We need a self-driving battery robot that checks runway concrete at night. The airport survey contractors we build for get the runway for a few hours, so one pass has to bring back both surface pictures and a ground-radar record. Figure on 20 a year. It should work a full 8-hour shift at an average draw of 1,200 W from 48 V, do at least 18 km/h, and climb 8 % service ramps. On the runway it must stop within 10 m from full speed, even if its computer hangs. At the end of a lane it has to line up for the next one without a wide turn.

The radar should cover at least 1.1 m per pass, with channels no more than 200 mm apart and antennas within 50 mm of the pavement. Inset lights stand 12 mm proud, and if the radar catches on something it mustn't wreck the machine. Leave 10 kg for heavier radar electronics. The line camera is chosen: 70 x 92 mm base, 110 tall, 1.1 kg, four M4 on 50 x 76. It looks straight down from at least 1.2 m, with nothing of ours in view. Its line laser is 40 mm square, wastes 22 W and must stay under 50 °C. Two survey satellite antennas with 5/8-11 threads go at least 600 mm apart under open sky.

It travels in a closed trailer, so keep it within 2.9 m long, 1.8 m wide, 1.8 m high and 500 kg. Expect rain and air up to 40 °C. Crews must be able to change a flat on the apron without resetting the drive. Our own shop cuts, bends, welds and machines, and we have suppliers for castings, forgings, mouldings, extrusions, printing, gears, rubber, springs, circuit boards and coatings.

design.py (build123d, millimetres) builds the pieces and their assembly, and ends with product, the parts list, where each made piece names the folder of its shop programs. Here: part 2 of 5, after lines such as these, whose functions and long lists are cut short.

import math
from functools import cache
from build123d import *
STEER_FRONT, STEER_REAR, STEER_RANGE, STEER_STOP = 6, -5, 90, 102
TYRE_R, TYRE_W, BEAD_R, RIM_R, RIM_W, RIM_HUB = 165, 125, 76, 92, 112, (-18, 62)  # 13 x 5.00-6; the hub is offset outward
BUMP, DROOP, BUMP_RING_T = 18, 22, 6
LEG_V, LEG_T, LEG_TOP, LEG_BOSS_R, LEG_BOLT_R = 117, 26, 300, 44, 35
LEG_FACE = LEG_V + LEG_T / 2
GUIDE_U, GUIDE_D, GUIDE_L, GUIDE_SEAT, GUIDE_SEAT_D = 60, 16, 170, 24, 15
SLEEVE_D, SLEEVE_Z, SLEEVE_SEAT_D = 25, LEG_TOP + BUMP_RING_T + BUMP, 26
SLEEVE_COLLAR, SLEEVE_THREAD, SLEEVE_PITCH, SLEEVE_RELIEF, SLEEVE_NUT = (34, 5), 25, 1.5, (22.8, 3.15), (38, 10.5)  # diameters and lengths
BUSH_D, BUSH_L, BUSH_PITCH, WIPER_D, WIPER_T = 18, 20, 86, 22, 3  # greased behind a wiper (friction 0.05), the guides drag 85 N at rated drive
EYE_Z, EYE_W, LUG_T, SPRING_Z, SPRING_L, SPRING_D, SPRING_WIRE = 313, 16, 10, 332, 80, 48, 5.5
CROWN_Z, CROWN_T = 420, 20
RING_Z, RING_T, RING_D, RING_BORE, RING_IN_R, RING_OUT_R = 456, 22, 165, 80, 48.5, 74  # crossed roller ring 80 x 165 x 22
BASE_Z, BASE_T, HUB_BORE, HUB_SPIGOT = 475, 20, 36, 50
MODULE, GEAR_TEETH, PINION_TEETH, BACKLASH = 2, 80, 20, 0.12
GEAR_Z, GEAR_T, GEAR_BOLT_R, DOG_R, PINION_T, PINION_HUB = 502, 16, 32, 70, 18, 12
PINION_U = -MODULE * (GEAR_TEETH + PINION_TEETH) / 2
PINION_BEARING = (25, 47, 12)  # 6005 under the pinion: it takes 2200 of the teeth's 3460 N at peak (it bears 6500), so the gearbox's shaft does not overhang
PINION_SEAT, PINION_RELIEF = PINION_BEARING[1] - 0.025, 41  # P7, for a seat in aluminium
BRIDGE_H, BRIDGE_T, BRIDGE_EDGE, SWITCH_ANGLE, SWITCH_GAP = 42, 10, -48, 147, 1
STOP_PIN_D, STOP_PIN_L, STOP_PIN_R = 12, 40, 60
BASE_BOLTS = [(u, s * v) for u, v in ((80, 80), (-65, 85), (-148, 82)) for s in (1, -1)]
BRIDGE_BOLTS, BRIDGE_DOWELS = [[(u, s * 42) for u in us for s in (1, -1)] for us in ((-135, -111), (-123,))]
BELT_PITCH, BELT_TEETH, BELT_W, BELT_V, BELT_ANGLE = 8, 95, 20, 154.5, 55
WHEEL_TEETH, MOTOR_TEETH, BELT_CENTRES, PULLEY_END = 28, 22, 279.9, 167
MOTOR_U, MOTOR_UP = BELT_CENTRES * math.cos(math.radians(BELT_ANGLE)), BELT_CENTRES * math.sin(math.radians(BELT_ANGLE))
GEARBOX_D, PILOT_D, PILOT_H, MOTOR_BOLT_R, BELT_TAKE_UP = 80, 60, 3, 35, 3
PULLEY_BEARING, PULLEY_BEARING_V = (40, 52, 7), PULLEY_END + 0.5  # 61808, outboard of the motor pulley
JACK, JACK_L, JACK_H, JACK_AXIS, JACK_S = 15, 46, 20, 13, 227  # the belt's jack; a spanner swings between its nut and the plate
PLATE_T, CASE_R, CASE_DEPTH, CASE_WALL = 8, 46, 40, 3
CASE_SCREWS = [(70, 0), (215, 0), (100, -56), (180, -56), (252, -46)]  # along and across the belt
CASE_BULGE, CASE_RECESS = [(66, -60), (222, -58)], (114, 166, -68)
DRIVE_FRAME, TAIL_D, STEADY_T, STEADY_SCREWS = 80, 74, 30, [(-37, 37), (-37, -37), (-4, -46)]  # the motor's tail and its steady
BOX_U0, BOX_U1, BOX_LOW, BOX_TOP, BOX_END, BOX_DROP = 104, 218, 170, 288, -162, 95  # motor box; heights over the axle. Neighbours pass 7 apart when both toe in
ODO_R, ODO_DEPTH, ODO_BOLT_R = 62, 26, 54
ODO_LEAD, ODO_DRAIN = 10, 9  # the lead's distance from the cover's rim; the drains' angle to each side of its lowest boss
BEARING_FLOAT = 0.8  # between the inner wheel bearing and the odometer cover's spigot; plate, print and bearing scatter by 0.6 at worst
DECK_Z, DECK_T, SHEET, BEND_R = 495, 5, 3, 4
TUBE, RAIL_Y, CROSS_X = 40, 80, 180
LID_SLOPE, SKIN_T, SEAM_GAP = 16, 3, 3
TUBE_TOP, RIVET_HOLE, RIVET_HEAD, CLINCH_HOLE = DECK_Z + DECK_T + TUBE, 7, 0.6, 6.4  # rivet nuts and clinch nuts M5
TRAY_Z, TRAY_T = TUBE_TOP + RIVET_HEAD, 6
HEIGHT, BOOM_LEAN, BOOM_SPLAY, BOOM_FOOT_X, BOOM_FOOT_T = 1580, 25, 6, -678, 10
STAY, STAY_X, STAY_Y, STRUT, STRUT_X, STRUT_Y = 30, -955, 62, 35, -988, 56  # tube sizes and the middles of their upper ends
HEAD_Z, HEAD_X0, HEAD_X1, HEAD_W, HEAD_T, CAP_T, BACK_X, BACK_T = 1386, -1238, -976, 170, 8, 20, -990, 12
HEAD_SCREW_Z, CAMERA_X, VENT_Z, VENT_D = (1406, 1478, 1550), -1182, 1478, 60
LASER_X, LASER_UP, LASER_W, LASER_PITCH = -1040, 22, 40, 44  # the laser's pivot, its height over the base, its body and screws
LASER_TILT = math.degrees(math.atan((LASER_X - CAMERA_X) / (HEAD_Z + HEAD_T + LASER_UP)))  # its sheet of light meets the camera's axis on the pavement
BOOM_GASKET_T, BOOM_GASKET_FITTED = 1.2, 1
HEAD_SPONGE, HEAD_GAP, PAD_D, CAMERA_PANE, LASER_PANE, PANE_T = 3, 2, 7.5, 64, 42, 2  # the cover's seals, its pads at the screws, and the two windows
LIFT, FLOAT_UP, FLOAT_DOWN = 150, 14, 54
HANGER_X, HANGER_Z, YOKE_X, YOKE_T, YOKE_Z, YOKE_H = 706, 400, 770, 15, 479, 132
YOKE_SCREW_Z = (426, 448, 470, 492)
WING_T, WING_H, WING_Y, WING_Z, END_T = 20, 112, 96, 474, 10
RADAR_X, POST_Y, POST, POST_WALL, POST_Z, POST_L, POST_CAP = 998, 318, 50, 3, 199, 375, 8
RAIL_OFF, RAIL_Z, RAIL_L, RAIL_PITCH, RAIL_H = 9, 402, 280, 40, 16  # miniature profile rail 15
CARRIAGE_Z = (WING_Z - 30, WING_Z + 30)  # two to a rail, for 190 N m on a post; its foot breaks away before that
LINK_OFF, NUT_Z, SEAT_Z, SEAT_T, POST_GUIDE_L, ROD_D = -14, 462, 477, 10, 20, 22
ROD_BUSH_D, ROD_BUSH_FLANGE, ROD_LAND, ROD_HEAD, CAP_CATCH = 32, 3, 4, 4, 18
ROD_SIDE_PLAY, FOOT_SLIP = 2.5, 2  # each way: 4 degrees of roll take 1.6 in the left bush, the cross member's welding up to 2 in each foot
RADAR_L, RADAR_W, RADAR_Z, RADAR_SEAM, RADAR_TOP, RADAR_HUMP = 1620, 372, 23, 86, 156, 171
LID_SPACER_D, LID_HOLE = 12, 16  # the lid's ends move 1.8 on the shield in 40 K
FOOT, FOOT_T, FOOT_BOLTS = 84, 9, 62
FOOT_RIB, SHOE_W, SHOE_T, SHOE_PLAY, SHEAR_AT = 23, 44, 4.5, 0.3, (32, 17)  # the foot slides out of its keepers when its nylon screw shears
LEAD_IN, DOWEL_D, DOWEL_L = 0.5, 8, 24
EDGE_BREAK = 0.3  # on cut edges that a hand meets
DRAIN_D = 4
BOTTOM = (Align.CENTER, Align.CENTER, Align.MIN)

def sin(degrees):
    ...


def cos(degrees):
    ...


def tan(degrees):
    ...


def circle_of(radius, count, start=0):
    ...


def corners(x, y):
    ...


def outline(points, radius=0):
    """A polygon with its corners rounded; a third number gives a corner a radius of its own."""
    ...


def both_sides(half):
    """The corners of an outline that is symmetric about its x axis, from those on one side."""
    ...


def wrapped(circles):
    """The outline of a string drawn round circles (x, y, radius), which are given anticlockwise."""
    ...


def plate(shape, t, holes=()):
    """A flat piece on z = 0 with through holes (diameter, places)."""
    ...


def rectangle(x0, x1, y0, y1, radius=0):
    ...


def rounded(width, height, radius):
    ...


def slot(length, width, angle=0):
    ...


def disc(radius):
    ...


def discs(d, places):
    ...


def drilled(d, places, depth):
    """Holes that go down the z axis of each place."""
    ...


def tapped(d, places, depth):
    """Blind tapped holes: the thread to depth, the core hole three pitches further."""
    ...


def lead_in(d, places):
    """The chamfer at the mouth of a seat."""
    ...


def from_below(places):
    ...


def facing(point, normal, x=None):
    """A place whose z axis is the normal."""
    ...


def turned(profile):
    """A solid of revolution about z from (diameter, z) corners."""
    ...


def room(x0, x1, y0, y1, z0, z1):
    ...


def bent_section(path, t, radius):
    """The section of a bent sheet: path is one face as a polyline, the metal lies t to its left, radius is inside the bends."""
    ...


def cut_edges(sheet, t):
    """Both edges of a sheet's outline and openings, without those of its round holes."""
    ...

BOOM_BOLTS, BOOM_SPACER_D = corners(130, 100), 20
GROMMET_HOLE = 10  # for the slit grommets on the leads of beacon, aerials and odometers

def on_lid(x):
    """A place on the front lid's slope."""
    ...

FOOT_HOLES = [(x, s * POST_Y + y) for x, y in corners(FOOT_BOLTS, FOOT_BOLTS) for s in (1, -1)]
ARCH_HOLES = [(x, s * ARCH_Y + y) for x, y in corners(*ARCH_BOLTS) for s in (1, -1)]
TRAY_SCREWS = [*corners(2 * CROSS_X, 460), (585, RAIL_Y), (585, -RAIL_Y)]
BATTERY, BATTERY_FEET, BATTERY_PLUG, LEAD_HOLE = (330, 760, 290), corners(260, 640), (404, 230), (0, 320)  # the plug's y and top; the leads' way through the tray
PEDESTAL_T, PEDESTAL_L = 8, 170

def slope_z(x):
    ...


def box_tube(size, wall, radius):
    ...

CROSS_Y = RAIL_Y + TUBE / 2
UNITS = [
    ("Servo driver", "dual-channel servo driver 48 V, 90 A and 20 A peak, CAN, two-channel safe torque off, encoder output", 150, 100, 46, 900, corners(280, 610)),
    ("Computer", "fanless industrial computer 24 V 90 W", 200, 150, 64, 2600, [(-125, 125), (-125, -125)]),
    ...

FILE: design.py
IO_PLUGS = {"supply": (-42, 31), "right lift": (-14, 31), "left lift": (20, 31), "computer": (-50, -12), "drivers": (-50, 8), "safety": (51, 21), "beacon": (-38, -32), "status": (-19, -32),
            "tail": (0, -32), "markers": (19, -32), "fans": (38, -32), "laser": (40, 23), "odometer": (52, 5), "radar": (52, -9), "camera": (42, -9)}
EAR_T, BOARD_AT, BOARD_SIZE, BOARD_HOLES, STANDOFF_H = 3, (160, 150), (120, 80), corners(110, 70), 10


def ear_holes(length, width):
    return corners(length + 12, width - 20) if width > 90 else [(s * (length / 2 + 6), 0) for s in (1, -1)]


def make_equipment_tray():
    shape = outline(both_sides([(600, 125), (250, 125), (250, 370), (-250, 370)]), 12)
    threads = [(x + a, y + b) for _, _, length, width, _, _, places in UNITS for x, y in places for a, b in ear_holes(length, width)]
    return plate(shape, TRAY_T, [(4, threads), (3, [(BOARD_AT[0] + x, BOARD_AT[1] + y) for x, y in BOARD_HOLES]), (5.5, TRAY_SCREWS), (34, [LEAD_HOLE])])


def make_io_board():
    return plate(rounded(*BOARD_SIZE, 3), 1.6, [(3.2, BOARD_HOLES)])


# ==== Boom and camera head
BOOM_UP = Vector(-tan(BOOM_LEAN), -tan(BOOM_SPLAY), 1).normalized()
BOOM_TUBES = {"stay": (STAY, (STAY_X, STAY_Y, HEIGHT - CAP_T)), "strut": (STRUT, (STRUT_X, STRUT_Y, HEAD_Z))}
BOOM_WALL, CHIN_X, CHIN_H, HEAD_WALL = 3, -1112, 56, 3
BOOM_SEAT = on_lid(BOOM_FOOT_X) * Pos(0, 0, BOOM_GASKET_FITTED)


def boom_tube_at(kind):
    return facing(BOOM_TUBES[kind][1], BOOM_UP, Vector(1, 0, 0) - BOOM_UP * BOOM_UP.X)


def boom_cuts(kind):
    """The planes of a right-hand tube's lower and upper ends, in its own frame."""
    back = boom_tube_at(kind).inverse()
    return Plane(back * BOOM_SEAT * Pos(0, 0, BOOM_FOOT_T)), Plane(back * Pos(*BOOM_TUBES[kind][1]))


def boom_cable():
    """Where the right strut stands on the foot."""
    foot = Plane(BOOM_SEAT * Pos(0, 0, BOOM_FOOT_T))
    point = foot.to_local_coords(Axis(BOOM_TUBES["strut"][1], BOOM_UP).intersect(foot))
    return round(point.X), round(point.Y)


def boom_tube(kind):
    low, high = boom_cuts(kind)
    with BuildPart() as tube:
        extrude(Plane.XY.offset(-900) * box_tube(BOOM_TUBES[kind][0], BOOM_WALL, 5), 950)
        split(bisect_by=low, keep=Keep.TOP)
        split(bisect_by=high, keep=Keep.BOTTOM)
    return tube.part


def make_boom_stay_right():
    return boom_tube("stay")


def make_boom_stay_left():
    return mirror(boom_tube("stay"), Plane.XZ)


def make_boom_strut_right():
    return boom_tube("strut")


def make_boom_strut_left():
    return mirror(boom_tube("strut"), Plane.XZ)


def boom_foot_outline():
    return rounded(PEDESTAL_L, 324, 12)


def make_boom_foot():
    return plate(boom_foot_outline(), BOOM_FOOT_T, [(9, BOOM_BOLTS), (20, [boom_cable()])])


def make_boom_gasket():
    return plate(boom_foot_outline(), BOOM_GASKET_T, [(BOOM_SPACER_D + 0.5, BOOM_BOLTS), (20, [boom_cable()])])


def make_boom_spacer():
    """Lies in the lid, so that the boom's screws clamp metal."""
    return plate(disc(BOOM_SPACER_D / 2), SKIN_T + BOOM_GASKET_FITTED, [(9, [(0, 0)])])


HEAD_IN = HEAD_W / 2 - HEAD_WALL
CAMERA_SCREWS = [(CAMERA_X + x, y) for x, y in corners(50, 76)]
BRACKET_SCREWS, HEAD_CABLE_X, HEAD_CABLE_HOLE = [(s * 15, -57) for s in (1, -1)], STRUT_X - 7, 18
HEAD_CABLES = list(zip((6, 5, 5), circle_of(4.6, 3, 90)))  # diameters and places in the plug
BACK_Y, BACK_FRONT, BACK_REAR = HEAD_IN - HEAD_GAP, BACK_X - BACK_T / 2, BACK_X + BACK_T / 2
COVER_SCREWS, LENS_HOLE, LASER_HOLE_X, LASER_RECESS = [(x, s * 57) for x in (-1200, -1110) for s in (1, -1)], 66, LASER_X - 2, (LASER_PANE + 1, PANE_T + 0.5)
BRACKET_W, BRACKET_T, BRACKET_H, BRACKET_FOOT = 52, 26, LASER_UP + LASER_PITCH + 14, (22, 8)
LASER_AT = Pos(LASER_X, 0, HEAD_Z + HEAD_T + LASER_UP) * Rot(0, LASER_TILT, 0)


def head_plan(rear, wide, inset=0):
    """The base's outline, which narrows under the cover's chin."""
    narrow = HEAD_IN - 11 - inset
    return outline(both_sides([(rear, wide), (CHIN_X + 46 + inset / 2, wide), (CHIN_X + 26 + inset / 2, narrow), (HEAD_X0 + 14 + 0.8 * inset, narrow, 13 - inset)]))


def head_opening():
    return head_plan(HEAD_X1, BACK_Y - 6, 7)


def make_head_base():
    holes = [(LENS_HOLE, [(CAMERA_X, 0)]), (32, [(LASER_HOLE_X, 0)]), (4.5, CAMERA_SCREWS + COVER_SCREWS), (5, [(LASER_X + x, y) for x, y in BRACKET_SCREWS]), (HEAD_CABLE_HOLE, [(HEAD_CABLE_X, STRUT_Y)])]
    with BuildPart() as base:
        add(plate(head_plan(STRUT_X + 26, BACK_Y), HEAD_T, holes))
        add(drilled(LASER_RECESS[0], from_below([(LASER_HOLE_X, 0)]), LASER_RECESS[1]), mode=Mode.SUBTRACT)  # for the laser's window
    return base.part


def make_head_gasket():
    """Sponge under the cover's ledge. Its ends butt on the seal round the back."""
    return plate(head_plan(BACK_FRONT, HEAD_IN) - head_opening(), HEAD_SPONGE)


LENS_RING_H, LENS_RECESS = 8, 4.5


def make_lens_ring():
    """Bonded in the base; the camera's window is bedded in it with elastic sealant."""
    seat, spigot, shoulder = CAMERA_PANE + 1, LENS_HOLE - 0.2, LENS_RECESS - LENS_RING_H
    return turned([(seat, -LENS_RING_H), (71, -LENS_RING_H), (72, 0.5 - LENS_RING_H), (72, 0), (spigot, 0), (spigot, 5.5), (spigot - 1, 6), (54, 6), (54, shoulder), (seat, shoulder)])


def make_laser_bracket():
    """A solid heat bridge, pasted on both faces: 0.18 K/W, and 0.15 more into the base. Base, back and tubes give 5 W/K to the air at survey speed, the only time
    that the laser burns, so its 22 W of waste heat and the camera's 12 leave its case at 44 C on a 30 C day.
    The laser tilts about its lower screw and the bracket turns in its foot's wide holes, until the line lies on the camera's rows."""
    face, (reach, thick) = -LASER_W / 2, BRACKET_FOOT
    back = face - BRACKET_T
    on_back = lambda up: Pos(0, 0, LASER_UP) * Rot(0, LASER_TILT, 0) * facing((0, back, up), (0, -1, 0))
    with BuildPart() as bracket:
        extrude(Plane.YZ * outline([(face, 0), (face, BRACKET_H), (back, BRACKET_H), (back, thick), (back - reach, thick), (back - reach, 0)]), BRACKET_W / 2, both=True)
        add(drilled(4.5, [on_back(0)], BRACKET_T) + drilled(5.5, [on_back(LASER_PITCH)], BRACKET_T) + drilled(6.6, [(*p, thick) for p in BRACKET_SCREWS], thick), mode=Mode.SUBTRACT)
    return bracket.part


BACK_H, BACK_R, BACK_POCKET = HEIGHT - HEAD_WALL - HEAD_GAP - HEAD_Z - HEAD_T, 9, 10


def cable_pocket():
    return rectangle(STRUT_Y - 10, STRUT_Y + 10, -10, 26, 6)


def make_head_back():
    with BuildPart() as back:
        add(plate(outline([(-BACK_Y, 0), (BACK_Y, 0), (BACK_Y, BACK_H, BACK_R), (-BACK_Y, BACK_H, BACK_R)]), BACK_T, [(VENT_D, [(0, VENT_Z - HEAD_Z - HEAD_T)])]))
        extrude(cable_pocket(), BACK_POCKET, mode=Mode.SUBTRACT)  # blind, over the way into the strut
        add(tapped(4, [facing((s * BACK_Y, z - HEAD_Z - HEAD_T, BACK_T / 2), (s, 0, 0)) for s in (1, -1) for z in HEAD_SCREW_Z], 9), mode=Mode.SUBTRACT)
    return back.part


CAP_X, CAP_R, BROW_SCREWS = (BACK_REAR, STAY_X + 20), 12, [(s * 64, CAP_T / 2) for s in (1, -1)]


def make_boom_cap():
    with BuildPart() as cap:
        extrude(rectangle(*CAP_X, -HEAD_IN, HEAD_IN), CAP_T)
        fillet(cap.edges().filter_by(Axis.X).group_by(Axis.Z)[-1], CAP_R)
        add(tapped(5, [facing((CAP_X[1], *p), (1, 0, 0)) for p in BROW_SCREWS], 10), mode=Mode.SUBTRACT)
    return cap.part


def make_boom_brow():
    """Blends the two stays into the cap."""
    inner = STAY_Y - STAY / 2 - 1
    half = [(HEAD_IN, CAP_T, CAP_R), (HEAD_IN, 0), (inner, 0), (inner, -32), (inner - 4, -32), (inner - 4, -12, 18)]
    return plate(outline(half + [(-p[0], *p[1:]) for p in half[::-1]]), SHEET, [(5.5, BROW_SCREWS)])


def head_form(inset):
    half, front = HEAD_W / 2 - inset, HEAD_X0 + inset
    with BuildPart() as form:
        add(room(front, HEAD_X1 + 30, -half, half, HEAD_Z - 30, HEIGHT - inset))
        fillet([e for e in form.edges() if e.center().Z > HEAD_Z and e.center().X < HEAD_X1], 14 - inset)
        with BuildPart(mode=Mode.PRIVATE) as chin:  # the lower front steps in round the lens
            extrude(Plane.XZ * outline([(HEAD_X0 - 10, HEAD_Z - 40), (CHIN_X + 40 + inset, HEAD_Z - 40), (CHIN_X - 14 + inset, HEAD_Z + CHIN_H + inset), (HEAD_X0 - 10, HEAD_Z + CHIN_H + inset)]), 100, both=True)
            extrude(Plane.XY.offset(HEAD_Z - 50) * rectangle(front + 10, HEAD_X1, 10 - half, half - 10, 16 - inset), 150, dir=(0, 0, 1), mode=Mode.SUBTRACT)
        add(chin.part, mode=Mode.SUBTRACT)
    return form.part


def on_head_sides(y):
    return [facing((BACK_X, s * y, z), (0, s, 0)) for s in (1, -1) for z in HEAD_SCREW_Z]


def make_head_seal():
    """Sticks inside the cover, where its roof and sides lap over the back, and is squeezed by a third."""
    with BuildPart() as seal:
        add(head_form(HEAD_WALL) & room(BACK_FRONT, BACK_REAR - 0.5, -100, 100, HEAD_Z, HEIGHT))
        add([head_form(HEAD_WALL + HEAD_SPONGE), *drilled(PAD_D + 0.1, on_head_sides(HEAD_IN), HEAD_SPONGE)], mode=Mode.SUBTRACT)
    return seal.part


def make_head_cover():
    with BuildPart() as cover:
        add(head_form(0) & room(-1300, HEAD_X1, -100, 100, HEAD_Z, HEIGHT))
        add(head_form(HEAD_WALL), mode=Mode.SUBTRACT)
        add(room(BACK_REAR - 0.5, HEAD_X1, -100, 100, HEIGHT - CAP_T - 0.5, HEIGHT), mode=Mode.SUBTRACT)
        floor = HEAD_Z + HEAD_T  # a ledge over the gasket; bosses and pads stand on the metal
        with BuildPart(mode=Mode.PRIVATE) as ledge:
            add(head_form(1.5) & room(-1300, BACK_FRONT - 0.3, -100, 100, floor + HEAD_GAP, floor + HEAD_GAP + 4))
            extrude(Plane.XY.offset(HEAD_Z) * head_opening(), 30, mode=Mode.SUBTRACT)
        add([ledge.part, *drilled(PAD_D, on_head_sides(HEAD_IN), HEAD_GAP)])
        extrude(Plane.XY.offset(floor) * discs(11, COVER_SCREWS), 13)
        for x, y in COVER_SCREWS:
            add(room(x - 4, x + 4, *sorted((y, math.copysign(HEAD_IN - 9, y))), floor + HEAD_GAP, floor + 13))
        add(drilled(5, [facing((*p, floor), (0, 0, -1)) for p in COVER_SCREWS], 10), mode=Mode.SUBTRACT)  # for heat-set inserts
        panel = outline([(HEAD_X0 + 26, HEAD_Z + CHIN_H + 8), (CHIN_X - 6, HEAD_Z + CHIN_H + 8), (CHIN_X + 26, HEAD_Z + 8), (BACK_X - 20, HEAD_Z + 8), (BACK_X - 20, HEIGHT - 24), (HEAD_X0 + 26, HEIGHT - 24)], 4)
        for s in (1, -1):
            extrude(Plane.XZ.offset(s * HEAD_W / 2) * panel, 1.2, both=True, mode=Mode.SUBTRACT)  # sunk side panels
        add(drilled(4.5, on_head_sides(HEAD_W / 2), HEAD_WALL + HEAD_GAP), mode=Mode.SUBTRACT)
    return cover.part


CROWN_TOP, BASE_TOP, RING_TOP = CROWN_Z + CROWN_T, BASE_Z + BASE_T, RING_Z + RING_T
RING_SCREWS_IN, RING_SCREWS_OUT, GEAR_SCREWS = circle_of(RING_IN_R, 10, 18), circle_of(RING_OUT_R, 10, 18), circle_of(GEAR_BOLT_R, 6)
GEAR_DOWELS, CROWN_DOWELS = circle_of(GEAR_BOLT_R, 2, 90), circle_of(RING_IN_R, 2)
GUIDES = corners(2 * GUIDE_U, 2 * LEG_V)
STEER_MOTOR_SCREWS = [(PINION_U + u, v) for u, v in circle_of(26, 4, 45)]
SWITCHES = [(DOG_R * cos(SWITCH_ANGLE), s * DOG_R * sin(SWITCH_ANGLE)) for s in (1, -1)]
DOGS = [(DOG_R * cos(SWITCH_ANGLE - STEER_RANGE - 8), s * DOG_R * sin(SWITCH_ANGLE - STEER_RANGE - 8)) for s in (1, -1)]
STOP_PIN_ANGLE = math.degrees(math.acos((BRIDGE_EDGE + STOP_PIN_D / 2) / STOP_PIN_R)) - STEER_STOP  # a pin meets the bridge's edge just past each limit switch
STOP_PINS = [(STOP_PIN_R * cos(STOP_PIN_ANGLE), s * STOP_PIN_R * sin(STOP_PIN_ANGLE)) for s in (1, -1)]
FAIRLEAD_SCREWS, FAIRLEAD_T = [(-58, s * 13) for s in (1, -1)], 2
BASE_OUTLINE = rectangle(-165, 105, -100, 100, 16)


def make_steering_base():
    with BuildPart() as base:
        add(plate(BASE_OUTLINE, BASE_T, [(132, [(0, 0)]), (10, BASE_BOLTS), (6, BRIDGE_BOLTS), (DOWEL_D, BRIDGE_DOWELS), (5, RING_SCREWS_OUT)]))
        Cylinder(RING_D / 2 + 0.02, RING_TOP - BASE_Z, align=BOTTOM, mode=Mode.SUBTRACT)  # centres the bearing
        add(lead_in(RING_D + 0.04, from_below([(0, 0)])), mode=Mode.SUBTRACT)
        under_pinion, wide = [(PINION_U, 0, BASE_T)], PINION_BEARING[2]
        add(drilled(PINION_SEAT, under_pinion, wide) + drilled(PINION_RELIEF, under_pinion, wide + 1) + lead_in(PINION_SEAT, under_pinion), mode=Mode.SUBTRACT)
    return base.part


HUB_FLANGE, HUB_NECK, HUB_TOP = RING_Z - CROWN_TOP, RING_TOP - CROWN_TOP, GEAR_Z - CROWN_TOP


def make_steering_hub():
    spigot, seat = HUB_SPIGOT - 0.04, RING_BORE - 0.02
    with BuildPart() as hub:
        add(turned([(HUB_BORE, -6), (spigot - 2, -6), (spigot, -5), (spigot, 0), (112, 0), (112, HUB_FLANGE), (seat, HUB_FLANGE), (seat, HUB_NECK), (78, HUB_NECK + 3),
                    (78, HUB_TOP), (spigot, HUB_TOP), (spigot, HUB_TOP + 7), (spigot - 2, HUB_TOP + 8), (HUB_BORE, HUB_TOP + 8)]))
        add(drilled(5.5, [(*p, HUB_FLANGE) for p in RING_SCREWS_IN], HUB_FLANGE), mode=Mode.SUBTRACT)
        add(tapped(6, [(*p, HUB_TOP) for p in GEAR_SCREWS], 16), mode=Mode.SUBTRACT)
        add(drilled(DOWEL_D, [(*p, HUB_TOP) for p in GEAR_DOWELS] + [(*p, HUB_FLANGE) for p in CROWN_DOWELS], HUB_FLANGE), mode=Mode.SUBTRACT)
    return hub.part


HUB_PLUG_T, WHEEL_CABLE, LOOP_Z = 8, 16, 835


def make_hub_plug():
    """Slit, to go round the wheel's cable. It grips the cable where it leaves the hub, and keeps the tyre's spray out of the tub."""
    return plate(disc(HUB_BORE / 2 + 0.75) - rectangle(-HUB_BORE, 0, -0.4, 0.4), HUB_PLUG_T, [(WHEEL_CABLE, [(0, 0)])])


@cache
def involute_teeth(teeth):
    """The outline of a 20 degree spur gear with a tooth on +x."""
    pitch = MODULE * teeth / 2
    base, tip, root = pitch * cos(20), pitch + MODULE, pitch - 1.25 * MODULE
    roll = lambda r: math.degrees(math.sqrt(max(r * r / base ** 2 - 1, 0)) - math.acos(min(base / r, 1)))
    half = lambda r: math.degrees((math.pi * MODULE / 2 - BACKLASH) / (2 * pitch)) + roll(pitch) - roll(r)
    at = lambda r, a: (r * cos(a), r * sin(a))
    foot = max(base, root)
    edges = []
    for k in range(teeth):
        a = k * 360 / teeth
        for s in (1, -1):
            edges.append(Edge.make_three_point_arc(*[at(r, a + s * half(r)) for r in (foot, (foot + tip) / 2, tip)]))
            if root < foot:
                edges.append(Edge.make_line(at(root, a + s * half(foot)), at(foot, a + s * half(foot))))
        edges += [Edge.make_line(at(tip, a - half(tip)), at(tip, a + half(tip))), Edge.make_line(at(root, a + half(foot)), at(root, a + 360 / teeth - half(foot)))]
    face = Face(Wire(edges))
    return face if face.normal_at().Z > 0 else -face


def make_steering_gear():
    with BuildPart() as gear:
        add(plate(involute_teeth(GEAR_TEETH), GEAR_T, [(HUB_SPIGOT, [(0, 0)]), (6.6, GEAR_SCREWS), (5, DOGS), (DOWEL_D, GEAR_DOWELS), (STOP_PIN_D, STOP_PINS)]))
        add(lead_in(HUB_SPIGOT, [(0, 0, GEAR_T), *from_below([(0, 0)])]), mode=Mode.SUBTRACT)
    return gear.part


PINION_Z = GEAR_Z - 1

JOURNAL_D, JOURNAL_BORE, JOURNAL_L = PINION_BEARING[0] - 0.02, 20, PINION_Z - BASE_TOP + PINION_BEARING[2]


def make_steering_pinion():
    with BuildPart() as pinion:
        extrude(involute_teeth(PINION_TEETH), PINION_T)
        add(turned([(JOURNAL_BORE, -JOURNAL_L), (JOURNAL_D - 2, -JOURNAL_L), (JOURNAL_D, 1 - JOURNAL_L), (JOURNAL_D, 0), (JOURNAL_BORE, 0)]))
        Cylinder(15, PINION_T + PINION_HUB, align=BOTTOM)
        Cylinder(7, 40, align=BOTTOM, mode=Mode.SUBTRACT)
        add(lead_in(14, [(0, 0, PINION_T + PINION_HUB)]), mode=Mode.SUBTRACT)
        add(room(0, 9.3, -2.5, 2.5, 0, 40), mode=Mode.SUBTRACT)  # keyway, DIN 6885
        add(drilled(4, [facing((15, 0, PINION_T + PINION_HUB / 2), (1, 0, 0))], 7), mode=Mode.SUBTRACT)
    return pinion.part


def make_motor_bridge():
    with BuildPart() as bridge:
        extrude(Plane.XY.offset(BRIDGE_H - BRIDGE_T) * rectangle(-146, BRIDGE_EDGE, -52, 52, 6), BRIDGE_T)
        for s in (1, -1):
            extrude(rectangle(-146, -100, s * 32, s * 52, 6), BRIDGE_H - BRIDGE_T)
        for d, places in ((40.04, [(PINION_U, 0)]), (6.6, BRIDGE_BOLTS), (5.5, STEER_MOTOR_SCREWS), (8, SWITCHES), (4, FAIRLEAD_SCREWS)):
            add(drilled(d, [(*p, BRIDGE_H) for p in places], BRIDGE_H), mode=Mode.SUBTRACT)
        add(drilled(DOWEL_D, from_below(BRIDGE_DOWELS), DOWEL_L / 2 + 2), mode=Mode.SUBTRACT)  # the dowels keep the gears' centre distance
        add(lead_in(40.04, [(PINION_U, 0, BRIDGE_H)]), mode=Mode.SUBTRACT)
    return bridge.part


def make_fairlead():
    """Guides the cable over the turning hub, or past the tyre, without gripping it; the cable's lugs and plug pass through."""
    return plate(rectangle(-66, 26, -26, 26, 6), FAIRLEAD_T, [(34, [(0, 0)]), (4.5, FAIRLEAD_SCREWS)])


def crown_outline():
    quarter = [(62, 34, 20), (34, 62, 20), (34, LEG_V - 20, 10), (GUIDE_U + 19, LEG_V - 20, 14), (GUIDE_U + 19, LEG_V + 19, 16)]
    return outline(both_sides(quarter + [(-u, v, r) for u, v, r in quarter[::-1]]))


def make_crown():
    with BuildPart() as crown:
        add(plate(crown_outline(), CROWN_T, [(HUB_SPIGOT, [(0, 0)]), (5.5, RING_SCREWS_IN), (DOWEL_D, CROWN_DOWELS), (SLEEVE_SEAT_D, GUIDES), (10.5, [(0, LEG_V), (0, -LEG_V)])]))
        add(lead_in(HUB_SPIGOT, [(0, 0, CROWN_T)]) + lead_in(SLEEVE_SEAT_D, from_below(GUIDES)), mode=Mode.SUBTRACT)
    return crown.part


SLEEVE_SHOULDER, SLEEVE_BUSHED = CROWN_Z - SLEEVE_Z, WIPER_T + BUSH_PITCH + BUSH_L
SLEEVE_BORE_L = LEG_TOP - GUIDE_SEAT + GUIDE_L + BUMP + 2 - SLEEVE_Z
SLEEVE_L = SLEEVE_BORE_L + 3
SLEEVE_THREADED = (SLEEVE_SHOULDER + CROWN_T - 0.5, SLEEVE_SHOULDER + CROWN_T + 13)


def make_guide_sleeve():
    """Its nut draws the collar against the crown with 20 kN, so the joint stays shut to 139 N m. A slipping tyre puts 90 N m on it: 80 MPa in the tube."""
    seat, (collar, thick), (relief, wide), (start, end) = SLEEVE_SEAT_D + 0.03, SLEEVE_COLLAR, SLEEVE_RELIEF, SLEEVE_THREADED
    bore = [(0, SLEEVE_BORE_L), (17.5, SLEEVE_BORE_L), (17.5, SLEEVE_BUSHED), (BUSH_D, SLEEVE_BUSHED), (BUSH_D, WIPER_T + LEAD_IN), (BUSH_D + 1, WIPER_T), (WIPER_D, WIPER_T), (WIPER_D, 0.3), (WIPER_D + 0.6, 0)]
    tube = [(SLEEVE_D, 0), (SLEEVE_D, SLEEVE_SHOULDER - thick, 2.5), (collar, SLEEVE_SHOULDER - thick), (collar, SLEEVE_SHOULDER)]
    spigot = [(seat, SLEEVE_SHOULDER), (seat, start - wide - 1), (SLEEVE_THREAD, start - wide), (relief, start - wide), (relief, start), (SLEEVE_THREAD, start), (SLEEVE_THREAD, end - 1.5), (22, end)]
    return turned([*bore, *tube, *spigot, (22, SLEEVE_L - 1.5), (19, SLEEVE_L), (0, SLEEVE_L)])


# ==== Sprung carrier. Flat pieces have their origin on the axle, x along u and y up.
LEG_UP, EYE_UP = LEG_TOP - TYRE_R, EYE_Z - TYRE_R
LEG_SCREWS, LEG_DOWELS = circle_of(LEG_BOLT_R, 4, 45), circle_of(LEG_BOLT_R, 2)
MOTOR_SCREWS, MOTOR_HOLES = [circle_of(MOTOR_BOLT_R, 4, start) for start in (45, BELT_ANGLE)]  # on the gearbox, and on the plate: along and across the belt
ODO_SCREWS, JUNCTION_U, JUNCTION_SCREWS = circle_of(ODO_BOLT_R, 3, 270), 190, (186, 272)
BOX_T, BOX_VENT, COVER_SCREW_U = 2, 5, (130, 194)
BOX_PATH = [(BOX_U1, BOX_DROP), (BOX_U1, BOX_TOP), (BOX_U0, BOX_TOP), (BOX_U0, BOX_LOW + 24)]
FAIRLEAD_UP = 172  # a second fairlead hangs from the motor cover's front wall and keeps the wheel's cable off the tyre
GLAND_UP, GLAND_L, JUNCTION_T, JACK_SCREWS, PILOT_RECESS = 118, 36, 24, (-15, 15), PILOT_H + 0.3


def along_belt(s, n):
    return s * cos(BELT_ANGLE) - n * sin(BELT_ANGLE), s * sin(BELT_ANGLE) + n * cos(BELT_ANGLE)


def make_guide_rod():
    seat = GUIDE_SEAT_D + 0.05
    return turned([(0, 0), (seat - 1.2, 0), (seat, 1.6), (seat, GUIDE_SEAT), (GUIDE_D, GUIDE_SEAT), (GUIDE_D, GUIDE_L - 1.6), (GUIDE_D - 1.2, GUIDE_L), (0, GUIDE_L)])


def make_bump_ring():
    return plate(disc(SLEEVE_D / 2), BUMP_RING_T, [(GUIDE_D - 0.4, [(0, 0)])])


def make_coil_spring():
    return turned([(SPRING_D - 2 * SPRING_WIRE, 0), (SPRING_D, 0), (SPRING_D, SPRING_L), (SPRING_D - 2 * SPRING_WIRE, SPRING_L)])


SPRING_SEAT_T = CROWN_Z - SPRING_Z - SPRING_L


def make_spring_seat():
    return turned([(10.5, -4), (34, -4), (36, -3), (36, 0), (50, 0), (50, 3), (40, SPRING_SEAT_T), (10.5, SPRING_SEAT_T)])


def leg_blank():
    """The fork leg before its cross holes. The bearing goes in from z = 0."""
    lug, fork = EYE_W / 2 + 0.1, EYE_W / 2 + LUG_T
    half = [(lug, LEG_UP - 6, 5.5), (lug, EYE_UP + 12, 2), (fork, EYE_UP + 12, 3), (fork, LEG_UP, 5.5), (GUIDE_U + 16, LEG_UP, 4), (GUIDE_U + 16, LEG_UP - 30, 10), (26, 50, 12), (26, 20)]
    with BuildPart() as leg:
        with BuildSketch() as shape:
            add(outline(half + [(-p[0], *p[1:]) for p in half[::-1]]))
            Circle(LEG_BOSS_R)
            fillet([v for v in shape.vertices() if abs(math.hypot(v.X, v.Y) - LEG_BOSS_R) < 0.01 and v.Y > 20], 6)
            for s in (1, -1):
                add(outline([(s * 6, LEG_UP - 26), (s * 54, LEG_UP - 26), (s * 6, 52)], 5.5), mode=Mode.SUBTRACT)
        extrude(amount=LEG_T)
        add(drilled(46, [(0, 0, LEG_T)], LEG_T) + drilled(52, [(0, 0, 15)], 15) + lead_in(52, from_below([(0, 0)])), mode=Mode.SUBTRACT)  # seat of bearing 6205
        add(drilled(6, [(*p, LEG_T) for p in LEG_SCREWS], LEG_T) + drilled(DOWEL_D, [(*p, LEG_T) for p in LEG_DOWELS], LEG_T), mode=Mode.SUBTRACT)
    return leg.part


def make_fork_leg():
    with BuildPart() as leg:
        add(leg_blank())
        rods = [facing((s * GUIDE_U, LEG_UP, LEG_T / 2), (0, 1, 0)) for s in (1, -1)]
        add(drilled(GUIDE_SEAT_D, rods, GUIDE_SEAT + 1) + lead_in(GUIDE_SEAT_D, rods), mode=Mode.SUBTRACT)
        for d, s in ((8.2, 1), (8, -1)):  # the damper's screw passes one lug and is tapped into the other
            add(drilled(d, [facing((s * 20, EYE_UP, LEG_T / 2), (s, 0, 0))], 20), mode=Mode.SUBTRACT)
    return leg.part


AXLE_END, BEARING_V, PULLEY_KEY_V, AXLE_SEAT, AXLE_COLLAR, AXLE_HEXAGON = 140, LEG_FACE - 15, 149, 29.96, 38, 19
STUB_V, STUB_TAPPED, AXLE_THREAD, AXLE_RELIEF, NOSE_V = 25, 30, 16, (13, 4), 49  # the driven axle's inner end; the inner axle's thread, its relief and its tip
WHEEL_KEY_V, WHEEL_KEY_L, ARM_BORE = (STUB_V + RIM_HUB[1]) / 2, 32, 53
KEYWAYS = [(11, WHEEL_KEY_V, WHEEL_KEY_L, 8), (6.5, PULLEY_KEY_V, 28, 6)]  # DIN 6885: floor, middle, length, width


def make_axle():
    """The driven half. It stays in the outer leg, with its pulley and belt, when the wheel comes off."""
    hub, end, step = RIM_HUB[1], PULLEY_END - 0.5, LEG_FACE - 0.5
    wheel_end = [(0, STUB_V), (28, STUB_V), (AXLE_SEAT, STUB_V + 1), (AXLE_SEAT, hub), (AXLE_COLLAR, hub), (AXLE_COLLAR, hub + 10), (30, hub + 14)]
    pulley_end = [(30, BEARING_V), (25, BEARING_V), (25, step - 1), (23, step), (19.97, step), (19.97, end - 1), (18, end), (0, end)]
    with BuildPart() as axle:
        add(turned(wheel_end + pulley_end))
        for floor, middle, length, width in KEYWAYS:
            extrude(Plane.YZ.offset(floor) * Pos(0, middle) * slot(length, width, 90), 10, mode=Mode.SUBTRACT)
        add(tapped(8, [(0, 0, end)], 20) + tapped(AXLE_THREAD, [facing((0, 0, STUB_V), (0, 0, -1))], STUB_TAPPED), mode=Mode.SUBTRACT)
    return axle.part


def inner_axle_blank(end):
    hub, (relief, wide), tip, neck = -RIM_HUB[0], AXLE_RELIEF, -NOSE_V, 1 - STUB_V
    nose = [(0, tip), (13, tip), (AXLE_THREAD, tip + 1.5), (AXLE_THREAD, neck), (relief, neck), (relief, neck + wide), (28, neck + wide), (AXLE_SEAT, neck + wide + 1), (AXLE_SEAT, hub)]
    shank = [(AXLE_COLLAR, hub), (AXLE_COLLAR, hub + 10), (30, hub + 14), (30, BEARING_V), (25, BEARING_V), (25, LEG_FACE - 1.5), (23, LEG_FACE - 0.5), (23, end), (0, end)]
    return turned(nose + shank)


def make_inner_axle():
    """Its z runs inward. It screws into the driven half with 80 N m and thread locker, and clamps the rim between the two collars.
    For a tyre change the odometer cover comes off and this axle is drawn out with its bearing; the wheel then slides 39 inward and rolls out between the legs."""
    with BuildPart() as axle:
        add(inner_axle_blank(LEG_FACE))
        with BuildSketch(Plane.XY.offset(LEG_FACE)):
            RegularPolygon(AXLE_HEXAGON / 2, 6, major_radius=False)
        extrude(amount=AXLE_END - LEG_FACE)
    return axle.part


def make_end_washer():
    return plate(disc(15), 3, [(8.5, [(0, 0)])])


def case_outline(inset=0):
    bulge = [(*along_belt(*p), 28 - inset) for p in CASE_BULGE]
    return wrapped([(0, 0, CASE_R - inset), *bulge, (MOTOR_U, MOTOR_UP, CASE_R - inset)])


def box_end():
    return outline([(BOX_U0 + BOX_T, BOX_LOW - 30), (BOX_U1 - BOX_T, BOX_LOW - 30, 12), (BOX_U1 - BOX_T, BOX_TOP - BOX_T), (BOX_U0 + BOX_T, BOX_TOP - BOX_T)], 4)


def cover_threads():
    return tapped(4, [facing((u, BOX_TOP - BOX_T, PLATE_T / 2), (0, 1, 0)) for u in COVER_SCREW_U[1:]] + [facing((BOX_U1 - BOX_T, BOX_LOW + 16, PLATE_T / 2), (1, 0, 0))], 8)


def motor_slot(width, u=0, up=0):
    """The motor slides along the belt, to tension it."""
    return Pos(MOTOR_U + u, MOTOR_UP + up) * slot(width + BELT_TAKE_UP, width, BELT_ANGLE)


def make_drive_plate_a():
    """The motor stands on z = PLATE_T."""
    shape = case_outline() + box_end() - [motor_slot(36), *[motor_slot(6.6, *p) for p in MOTOR_HOLES]]
    with BuildPart() as part:
        add(plate(shape, PLATE_T, [(46, [(0, 0)]), (DOWEL_D, LEG_DOWELS), (6.6, LEG_SCREWS + [along_belt(JACK_S, n) for n in JACK_SCREWS]), (4, [along_belt(*p) for p in CASE_SCREWS])]))
        extrude(Plane.XY.offset(PLATE_T) * motor_slot(PILOT_D + 0.4), -PILOT_RECESS, mode=Mode.SUBTRACT)  # for the gearbox's pilot
        add(cover_threads(), mode=Mode.SUBTRACT)
    return part.part


def make_drive_plate_b():
    return mirror(make_drive_plate_a(), Plane.XZ)


def make_jack_block():
    """Its screw pushes the gearbox along the slots and then bears the belt's pull."""
    with BuildPart() as block:
        Box(JACK, JACK_L, JACK_H, align=BOTTOM)
        add(drilled(6, [(0, n, JACK_H) for n in JACK_SCREWS] + [facing((JACK / 2, 0, JACK_AXIS), (1, 0, 0))], JACK_H), mode=Mode.SUBTRACT)
    return block.part


SADDLE_R, SADDLE_ROOM, SADDLE_H = 41, 61.2, PULLEY_BEARING_V + PULLEY_BEARING[2] - LEG_FACE - PLATE_T
SADDLE_SCREWS, SADDLE_NOTCH = circle_of(MOTOR_BOLT_R, 4, -90)[:3], (12, 4.5)


def saddle_notches():
    wide = SADDLE_NOTCH[0]
    return [Rot(0, 0, angle) * Pos(MOTOR_BOLT_R + 10, 0) * slot(wide + 20, wide) for angle in (-90, 0, 90)]


def make_pulley_bridge():
    """Its x runs along the belt. It stands on three of the gearbox's screws, slides with the motor, and is tightened once its bearing has found the pulley's hub.
    Of the belt's 2500 N at peak it takes 1660 (the bearing bears 3750); the gearbox is left 840, and 370 at rated torque with the pretension."""
    _, seat, roof = PULLEY_BEARING
    with BuildPart() as bridge:
        extrude(Plane.XY.offset(SADDLE_H - roof) * (disc(SADDLE_R) - rectangle(-50, 3.5 - MOTOR_BOLT_R, -50, 50)), roof)
        extrude(disc(SADDLE_R) - rectangle(-50, -10, -50, 50) - Pos(-20, 0) * slot(SADDLE_ROOM + 40, SADDLE_ROOM), SADDLE_H - roof)
        for notch in saddle_notches():
            extrude(Pos(0, 0, SADDLE_H) * notch, -SADDLE_NOTCH[1], mode=Mode.SUBTRACT)
        add(drilled(seat, [(0, 0, SADDLE_H)], roof) + drilled(6.4, [(*p, SADDLE_H) for p in SADDLE_SCREWS], SADDLE_H), mode=Mode.SUBTRACT)
        add(lead_in(seat, [facing((0, 0, SADDLE_H - roof), (0, 0, -1))]), mode=Mode.SUBTRACT)
    return bridge.part


STEADY_BORE = TAIL_D + 0.06


def make_motor_steady():
    """Holds the motor's tail on the inner arm. The belt's 2500 N then put 260 N on it and no bending on the drive plate: the pulley tilts under 0.1 degree."""
    with BuildPart() as steady:
        add(plate(wrapped([(0, 0, TAIL_D / 2 + 8), *[(*p, 10) for p in STEADY_SCREWS]]), STEADY_T, [(STEADY_BORE, [(0, 0)]), (6, STEADY_SCREWS)]))
        add(lead_in(STEADY_BORE, [(0, 0, STEADY_T), *from_below([(0, 0)])]), mode=Mode.SUBTRACT)
    return steady.part


def make_inner_arm():
    shape = wrapped([(0, 0, ODO_R), (MOTOR_U, MOTOR_UP, 30)]) + box_end() - [motor_slot(6.6, *p) for p in STEADY_SCREWS]
    with BuildPart() as part:
        add(plate(shape, PLATE_T, [(ARM_BORE, [(0, 0)]), (DOWEL_D, LEG_DOWELS), (6.6, LEG_SCREWS), (4, ODO_SCREWS + [(JUNCTION_U, up) for up in JUNCTION_SCREWS]), (24, [(JUNCTION_U - 6, MOTOR_UP)])]))
        add(cover_threads(), mode=Mode.SUBTRACT)
    return part.part


def make_belt_case_a():
    """Its rim lies on z = 0, its face toward -z."""
    posts, (start, end, floor) = [along_belt(*p) for p in CASE_SCREWS], CASE_RECESS
    recess = lambda wall: Rot(0, 0, BELT_ANGLE) * rectangle(start - wall, end + wall, -120, floor + wall, 6 + wall)
    with BuildPart() as case:
        extrude(case_outline(), -CASE_DEPTH)
        fillet(case.edges().group_by(Axis.Z)[0], 3)
        extrude(case_outline(CASE_WALL) - recess(CASE_WALL), CASE_WALL - CASE_DEPTH, mode=Mode.SUBTRACT)
        extrude(recess(0), 2 * CASE_WALL - CASE_DEPTH, mode=Mode.SUBTRACT)
        extrude(discs(14, posts), 1 - CASE_DEPTH)
        add(drilled(4.5, [(*p, 0) for p in posts], CASE_DEPTH) + drilled(8, [(*p, 3 - CASE_DEPTH) for p in posts], 3), mode=Mode.SUBTRACT)
    return case.part


def make_belt_case_b():
    return mirror(make_belt_case_a(), Plane.XZ)


def make_motor_cover_a():
    """Its z runs inward across the module."""
    plates = LEG_FACE + PLATE_T / 2
    vents = [(-BOX_END - 12 - 14 * k, BOX_TOP - 20 - 12.5 * row) for row, count in enumerate((19, 16, 14, 12, 10, 7, 3, 3, 2)) for k in range(count)]
    vents = [(z, up) for z, up in vents if math.hypot(z - plates, up - BOX_LOW - 16) > 11]
    with BuildPart() as cover:
        extrude(Plane.XY.offset(-plates - 6) * bent_section(BOX_PATH, BOX_T, 2), plates + 6 - BOX_END, dir=(0, 0, 1))
        add(room(200, 230, 0, BOX_LOW, -200, -BOX_END - 52), mode=Mode.SUBTRACT)
        add([room(90, BOX_U0 + 8, 0, 300, LEG_FACE - 1, 200), room(90, BOX_U0 + 8, 0, 300, -200, 1 - LEG_FACE)], mode=Mode.SUBTRACT)
        add(drilled(BOX_VENT, [facing((BOX_U1, up, z), (1, 0, 0)) for z, up in vents], BOX_T), mode=Mode.SUBTRACT)
        for z in (plates, -plates):
            add(drilled(4.5, [facing((COVER_SCREW_U[1], BOX_TOP, z), (0, 1, 0)), facing((BOX_U1, BOX_LOW + 16, z), (1, 0, 0))], BOX_T), mode=Mode.SUBTRACT)
        add(drilled(4.5, [facing((BOX_U0, FAIRLEAD_UP - x, z), (-1, 0, 0)) for x, z in FAIRLEAD_SCREWS], BOX_T), mode=Mode.SUBTRACT)
        chamfer(cut_edges(cover, BOX_T) + cover.edges().filter_by(lambda edge: edge.is_closed and edge.radius > BOX_VENT / 2 - 0.1), EDGE_BREAK)
    return cover.part


def make_motor_cover_b():
    return mirror(make_motor_cover_a(), Plane.XZ)


def make_odometer_cover():
    """Its spigot passes through the inner arm and stops short of the inner bearing, which floats; the outer bearing locates the axle."""
    with BuildPart() as cover:
        Cylinder(ODO_R, ODO_DEPTH, align=BOTTOM)
        fillet(cover.edges().sort_by(Axis.Z)[-1], 3)
        Cylinder(ODO_R - CASE_WALL, ODO_DEPTH - CASE_WALL, align=BOTTOM, mode=Mode.SUBTRACT)
        extrude(discs(13, ODO_SCREWS), ODO_DEPTH - CASE_WALL)
        spigot = ARM_BORE / 2 - 0.3  # with three ribs
        extrude(Plane.XY.offset(BEARING_FLOAT - PLATE_T) * (disc(spigot) - disc(spigot - CASE_WALL)), PLATE_T + ODO_DEPTH - BEARING_FLOAT - 1)
        for u, up in ODO_SCREWS:
            extrude(Plane.XY.offset(5) * Rot(0, 0, math.degrees(math.atan2(up, u))) * rectangle(spigot - 1, ODO_BOLT_R, -2.5, 2.5), ODO_DEPTH - 6)
        add(drilled(4.5, [(*p, ODO_DEPTH) for p in ODO_SCREWS], ODO_DEPTH) + drilled(8, [(*p, ODO_DEPTH) for p in ODO_SCREWS], 3), mode=Mode.SUBTRACT)
        add(drilled(3.4, [(s * 14, 0, ODO_DEPTH) for s in (1, -1)], CASE_WALL), mode=Mode.SUBTRACT)
        add(drilled(GROMMET_HOLE, [facing((0, ODO_R + 1, ODO_LEAD), (0, 1, 0))], ODO_R - 20), mode=Mode.SUBTRACT)  # cable way
        add(drilled(DRAIN_D, [Rot(0, 0, s * ODO_DRAIN) * facing((0, -ODO_R, ODO_LEAD), (0, -1, 0)) for s in (1, -1)], CASE_WALL + 1), mode=Mode.SUBTRACT)
    return cover.part


# ==== Cross member and lift posts
CHEEK_T, SHIM_T, POST_FRONT = 10, 2, RADAR_X - POST / 2
YOKE_Y = CROSS_Y + SHIM_T + CHEEK_T
END_X = POST_FRONT - RAIL_H - END_T
WING_RUN = END_X - YOKE_X  # the wings sweep back at 45 degrees
WING_L = WING_RUN * 2 ** 0.5
CARRIAGE_SCREWS = [(RAIL_OFF + v, middle + z) for middle in CARRIAGE_Z for v, z in corners(25, 25)]
LINK_SCREWS, LINK_H, LINK_W = [(LINK_OFF, NUT_Z + s * 6) for s in (1, -1)], 24, 8
RAIL_SCREW_Z = [RAIL_Z + k * RAIL_PITCH for k in range(-3, 4)]
BLOCK, POST_SLOT = POST - 2 * POST_WALL - 0.4, LIFT + LINK_H + 2
BLOCK_SCREW_Z = (POST_Z + POST_GUIDE_L / 2, SEAT_Z + SEAT_T / 2)
LIFT_MOTOR_SCREWS, NUT_SIZE, NUT_W, POST_LEAD = circle_of(16, 4, 45), 36, 40, (-10, 550)
POST_LEAD_AT, POST_LEAD_HOLE = facing((-POST / 2, *POST_LEAD), (-1, 0, 0)), 9
ROD_Z = RADAR_HUMP + FOOT_T
ROD_L = POST_Z + POST_GUIDE_L + ROD_BUSH_FLANGE + FLOAT_DOWN - ROD_Z


def make_yoke_plate():
    return plate(rounded(2 * YOKE_Y + 8, YOKE_H, 5) - rounded(58, 62, 6), YOKE_T)


def make_yoke_cheek():
    x0, x1, low = HANGER_X - TUBE / 2, YOKE_X - YOKE_T, YOKE_Z - YOKE_H / 2 + 4
    return plate(outline([(x0, low, 5), (x1, low), (x1, low + YOKE_H - 8), (x1 - 30, low + YOKE_H - 8), (x0, slope_z(x0) - 8, 5)]), CHEEK_T, [(9, [(HANGER_X, z) for z in YOKE_SCREW_Z])])


def make_yoke_shim():
    """Fills the gap between cheek and hanger, which two weldments set; it is picked from sheets of 0.5 to 4."""
    return plate(rectangle(-TUBE / 2, TUBE / 2, YOKE_SCREW_Z[0] - 10, YOKE_SCREW_Z[-1] + 16, 3), SHIM_T, [(9, [(0, z) for z in YOKE_SCREW_Z])])


def make_wing():
    """Until the post's foot breaks away, a snag puts 155 MPa on the corners of its window; S355 keeps its 355 beside the welds."""
    with BuildPart() as wing:
        extrude(Plane.XZ * outline([(WING_T / 2, -WING_T / 2), (WING_L + WING_T / 2, -WING_T / 2), (WING_L - WING_T / 2, WING_T / 2), (-WING_T / 2, WING_T / 2)]), WING_H / 2, both=True)
        extrude(rectangle(22, WING_L - 22, 12 - WING_H / 2, WING_H / 2 - 12, 20), WING_T, both=True, mode=Mode.SUBTRACT)
    return wing.part


def make_end_plate():
    shape = rectangle(WING_Y + WING_RUN - POST_Y - 19, RAIL_OFF + 20, WING_Z - WING_H / 2 - 4, WING_Z + WING_H / 2 + 4, 4)
    return plate(shape, END_T, [(3.4, CARRIAGE_SCREWS), (4.5, LINK_SCREWS)])


def make_post_right():
    with BuildPart() as post:
        extrude(Plane.XY.offset(POST_Z) * box_tube(POST, POST_WALL, 6), POST_L)
        extrude(Plane.YZ.offset(-POST / 2) * Pos(LINK_OFF, NUT_Z - LIFT / 2) * slot(POST_SLOT, LINK_W + 1, 90), POST_WALL, mode=Mode.SUBTRACT)
        add(drilled(3, [facing((-POST / 2, RAIL_OFF, z), (-1, 0, 0)) for z in RAIL_SCREW_Z], POST_WALL), mode=Mode.SUBTRACT)
        add(drilled(5.5, [facing((0, s * POST / 2, z), (0, s, 0)) for s in (1, -1) for z in (*BLOCK_SCREW_Z, POST_Z + POST_L - CAP_CATCH)], POST_WALL), mode=Mode.SUBTRACT)
        add(drilled(POST_LEAD_HOLE, [POST_LEAD_AT], POST_WALL), mode=Mode.SUBTRACT)  # for the grommet of the motor's lead
    return post.part


def make_post_left():
    return mirror(make_post_right(), Plane.XZ)


def post_block(height, bore, holes=()):
    with BuildPart() as block:
        add(plate(rounded(BLOCK, BLOCK, 4), height, [(bore, [(0, 0)]), *holes]))
        add(drilled(5, [facing((0, BLOCK / 2, height / 2), (0, 1, 0))], BLOCK) + lead_in(bore, [(0, 0, height)]), mode=Mode.SUBTRACT)
    return block.part


def make_motor_seat():
    with BuildPart() as seat:
        add(post_block(SEAT_T, 22, [(3.4, LIFT_MOTOR_SCREWS)]))
        add(drilled(4, [facing((-BLOCK / 2, s * RAIL_OFF, SEAT_T / 2), (-1, 0, 0)) for s in (1, -1)], 3), mode=Mode.SUBTRACT)  # room for the tip of a rail screw
    return seat.part


def make_rod_guide():
    return post_block(POST_GUIDE_L, ROD_BUSH_D)


ROD_BUSH_GROOVE, ROD_WAIST, ROD_MOUTH, ROD_BUSH_L = (29, 6), ROD_D + 0.3, ROD_D + 2, POST_GUIDE_L + ROD_BUSH_FLANGE
ROD_LAND_Z = ((POST_GUIDE_L - ROD_LAND) / 2, (POST_GUIDE_L + ROD_LAND) / 2)


def bush_outside(d, groove=()):
    return [(d - 1, 0.5), (d, 1), *[(size or d, z) for size, z in groove], (d, POST_GUIDE_L), (40, POST_GUIDE_L), (40, ROD_BUSH_L)]


def make_rod_bush():
    """Locates the radar under the right post; its waisted bore lets the rod tilt 4 degrees. The guide's screws reach into its groove."""
    floor, wide = ROD_BUSH_GROOVE
    low, high = (POST_GUIDE_L - wide) / 2, (POST_GUIDE_L + wide) / 2
    outside = bush_outside(ROD_BUSH_D - 0.1, [(None, low), (floor, low), (floor, high), (None, high)])
    return turned([(ROD_MOUTH, 0.5), *outside, (ROD_MOUTH, ROD_BUSH_L), (ROD_WAIST, ROD_LAND_Z[1]), (ROD_WAIST, ROD_LAND_Z[0])])


def slotted_bush_blank():
    return turned([(20, 0.5), *bush_outside(ROD_BUSH_D + 0.1), (20, ROD_BUSH_L)])


def bush_slot(width):
    return slot(width + 2 * ROD_SIDE_PLAY, width, 90)


def make_slotted_bush():
    """Under the left post: its rod also moves sideways as the radar rolls. It is pressed in with its slot across the robot, and the guide's screws reach into its cross hole."""
    with BuildPart() as bush:
        add(slotted_bush_blank())
        extrude(bush_slot(ROD_WAIST), ROD_BUSH_L, mode=Mode.SUBTRACT)
        for z, way in zip(ROD_LAND_Z, (-1, 1)):
            extrude(Plane.XY.offset(z) * bush_slot(ROD_MOUTH), way * ROD_BUSH_L, mode=Mode.SUBTRACT)
        add(drilled(5.2, [facing((0, BLOCK / 2, POST_GUIDE_L / 2), (0, 1, 0))], BLOCK), mode=Mode.SUBTRACT)
    return bush.part


def make_lift_nut():
    with BuildPart() as nut:
        add(plate(rounded(NUT_SIZE, NUT_W, 2), LINK_H, [(10, [(0, 0)])]))  # Tr10x2
        add(tapped(4, [facing((-NUT_SIZE / 2, v, LINK_H / 2 + z - NUT_Z), (-1, 0, 0)) for v, z in LINK_SCREWS], 12), mode=Mode.SUBTRACT)
    return nut.part


LINK_L = RAIL_H + (POST - NUT_SIZE) / 2


def make_nut_link():
    return plate(slot(LINK_H, LINK_W, 90), LINK_L, [(4.5, [(0, z - NUT_Z) for _, z in LINK_SCREWS])])


def make_post_cap():
    with BuildPart() as cap:
        extrude(rounded(POST, POST, 6), POST_CAP)
        chamfer(cap.edges().group_by(Axis.Z)[-1], 3)
        extrude(rounded(BLOCK, BLOCK, 3), -3)
        extrude(Plane.XY.offset(-3) * disc(19.5), 7, mode=Mode.SUBTRACT)  # room for the motor
        for s in (1, -1):  # tongues, whose barbs catch in the post's holes
            side, hook = s * BLOCK / 2, 2 - CAP_CATCH
            extrude(Plane.XY.offset(-3) * rectangle(-4, 4, side - s * 2, side), -1 + hook, dir=(0, 0, 1))
            extrude(Plane.YZ * outline([(side, hook), (side + s * 0.8, hook), (side + s * 0.8, hook - 0.8), (side, hook - 4)]), 1.5, both=True)
    return cap.part


def make_float_rod():
    """On its buffer, its head is 7 under the lead screw, and 6 under the nut at full lift."""
    d = ROD_D - 0.05
    with BuildPart() as rod:
        add(turned([(0, 0), (d - 2, 0), (d, 1), (d, ROD_L), (30, ROD_L), (30, ROD_L + ROD_HEAD - 1), (28, ROD_L + ROD_HEAD), (0, ROD_L + ROD_HEAD)]))
        add(tapped(8, [facing((0, 0, 0), (0, 0, -1))], 20), mode=Mode.SUBTRACT)
    return rod.part


def make_float_buffer():
    return plate(disc(20), POST_Z - FLOAT_UP - ROD_Z, [(ROD_D - 0.4, [(0, 0)])])


def make_post_foot():
    """A T-slide, open to front and rear. If the radar snags, the nylon screw shears and the foot slides out at about 510 N with its friction: 151 N m on a post,
    which bears 190. Braking and slab edges ask for under 200 N. The radar's plug then pulls out, and the robot stops."""
    with BuildPart() as foot:
        extrude(rounded(FOOT, SHOE_W, 2), SHOE_T)
        extrude(rounded(FOOT, FOOT_RIB, 2), FOOT_T)
        add(drilled(9, [(0, 0, FOOT_T)], FOOT_T) + drilled(4, [(*SHEAR_AT, SHOE_T)], SHOE_T), mode=Mode.SUBTRACT)
        Cone(9, 4.5, 4.5, align=BOTTOM, mode=Mode.SUBTRACT)
    return foot.part


def make_foot_keeper():
    """Two of them carry the radar on a post's foot."""
    edge, lip = FOOT / 2, FOOT_RIB / 2 + SHOE_PLAY
    slots = [Pos(s * FOOT_BOLTS / 2, FOOT_BOLTS / 2) * slot(6.6 + 2 * FOOT_SLIP, 6.6, 90) for s in (1, -1)]
    with BuildPart() as keeper:
        add(plate(outline([(-edge, lip), (edge, lip), (edge, edge, 6), (-edge, edge, 6)]) - slots, FOOT_T, [(4.2, [SHEAR_AT])]))
        add(room(-edge, edge, 0, SHOE_W / 2 + SHOE_PLAY, 0, SHOE_T + SHOE_PLAY), mode=Mode.SUBTRACT)
    return keeper.part


SHIELD_TOP, SHIELD_X, SHIELD_Y, SHIELD_HOLE_Z = RADAR_TOP - SKIN_T, 108, 735, 108
FLOOR_Z, FLOOR_T, ANTENNA_GAP = RADAR_Z + SKIN_T, 8, 8
SHIELD_PATH = [(SHIELD_X, FLOOR_Z + FLOOR_T), (SHIELD_X, SHIELD_TOP), (-SHIELD_X, SHIELD_TOP), (-SHIELD_X, FLOOR_Z + FLOOR_T)]
CONTROLLER, CONTROLLER_SCREWS = (180, 130, 50), corners(160, 110)
CAVITY_W, CAVITY_T, CAVITY_TOP, CAVITY_Y, CAVITY_SCREW_Y, CAVITY_SCREW_Z = 104, 1.5, 96, 720, (-600, -200, 200, 600), 72
CAVITY_X, ANTENNA_Z, BOARD_T, LINER_T = SHIELD_X - SHEET - CAVITY_W / 2, FLOOR_Z + FLOOR_T + ANTENNA_GAP, 1.6, 25
CAVITY_PATH = [(CAVITY_W / 2, ANTENNA_Z + BOARD_T), (CAVITY_W / 2, CAVITY_TOP), (-CAVITY_W / 2, CAVITY_TOP), (-CAVITY_W / 2, ANTENNA_Z + BOARD_T)]
ANTENNA_SIZE, ANTENNA_R, ANTENNA_Y, ANTENNA_FEEDS = (2 * (SHIELD_X - SHEET) - 1, 356), 2, (-540, -180, 180, 540), corners(2 * CAVITY_X, 180)
FEED_Y = [middle + y for middle in ANTENNA_Y for x, y in ANTENNA_FEEDS if x > 0]
ARCH_L = 320

def make_radar_shield():
    with BuildPart() as shield:
        extrude(Plane.XZ * bent_section(SHIELD_PATH, SHEET, BEND_R), SHIELD_Y, both=True)
        for d, places in ((8.7, FOOT_HOLES + ARCH_HOLES), (4.5, CONTROLLER_SCREWS)):
            add(drilled(d, [(*p, SHIELD_TOP) for p in places], SHEET), mode=Mode.SUBTRACT)
        add(drilled(34, [facing((s * SHIELD_X, 0, SHIELD_HOLE_Z), (s, 0, 0)) for s in (1, -1)], SHEET), mode=Mode.SUBTRACT)
        add(drilled(5.5, [facing((s * SHIELD_X, y, CAVITY_SCREW_Z), (s, 0, 0)) for s in (1, -1) for y in CAVITY_SCREW_Y], SHEET), mode=Mode.SUBTRACT)
    return shield.part


def make_antenna_cavity():
    """One stands over the row that sends and one over the row that receives; controller and leads stay above them."""
    with BuildPart() as cavity:
        extrude(Plane.XZ * bent_section(CAVITY_PATH, CAVITY_T, 2), CAVITY_Y, both=True)
        add(drilled(10, [(0, y, CAVITY_TOP) for y in FEED_Y], CAVITY_T), mode=Mode.SUBTRACT)
        add(drilled(CLINCH_HOLE, [facing((CAVITY_W / 2, y, CAVITY_SCREW_Z), (1, 0, 0)) for y in CAVITY_SCREW_Y], CAVITY_T), mode=Mode.SUBTRACT)
    return cavity.part


def make_lid_spacer():
    """Lies in a wide hole of the lid, in elastic sealant, so that the screws clamp metal."""
    return plate(disc(LID_SPACER_D / 2), SKIN_T, [(6.6, [(0, 0)])])


def make_foot_pad():
    return plate(rounded(FOOT, FOOT, 6), RADAR_HUMP - RADAR_TOP, [(9, corners(FOOT_BOLTS, FOOT_BOLTS)), (40, [(0, 0)])])


def make_radar_floor():
    """Solvent-bonded in the tray, it bears on the shield's two edges, so what the radar rides over lifts it by the shield.
    The module's whole weight on one stone bends it 0.8, and eight times that leaves the antenna boards untouched."""
    return plate(rounded(2 * SHIELD_X + 16, 2 * SHIELD_Y + 20, 10), FLOOR_T)
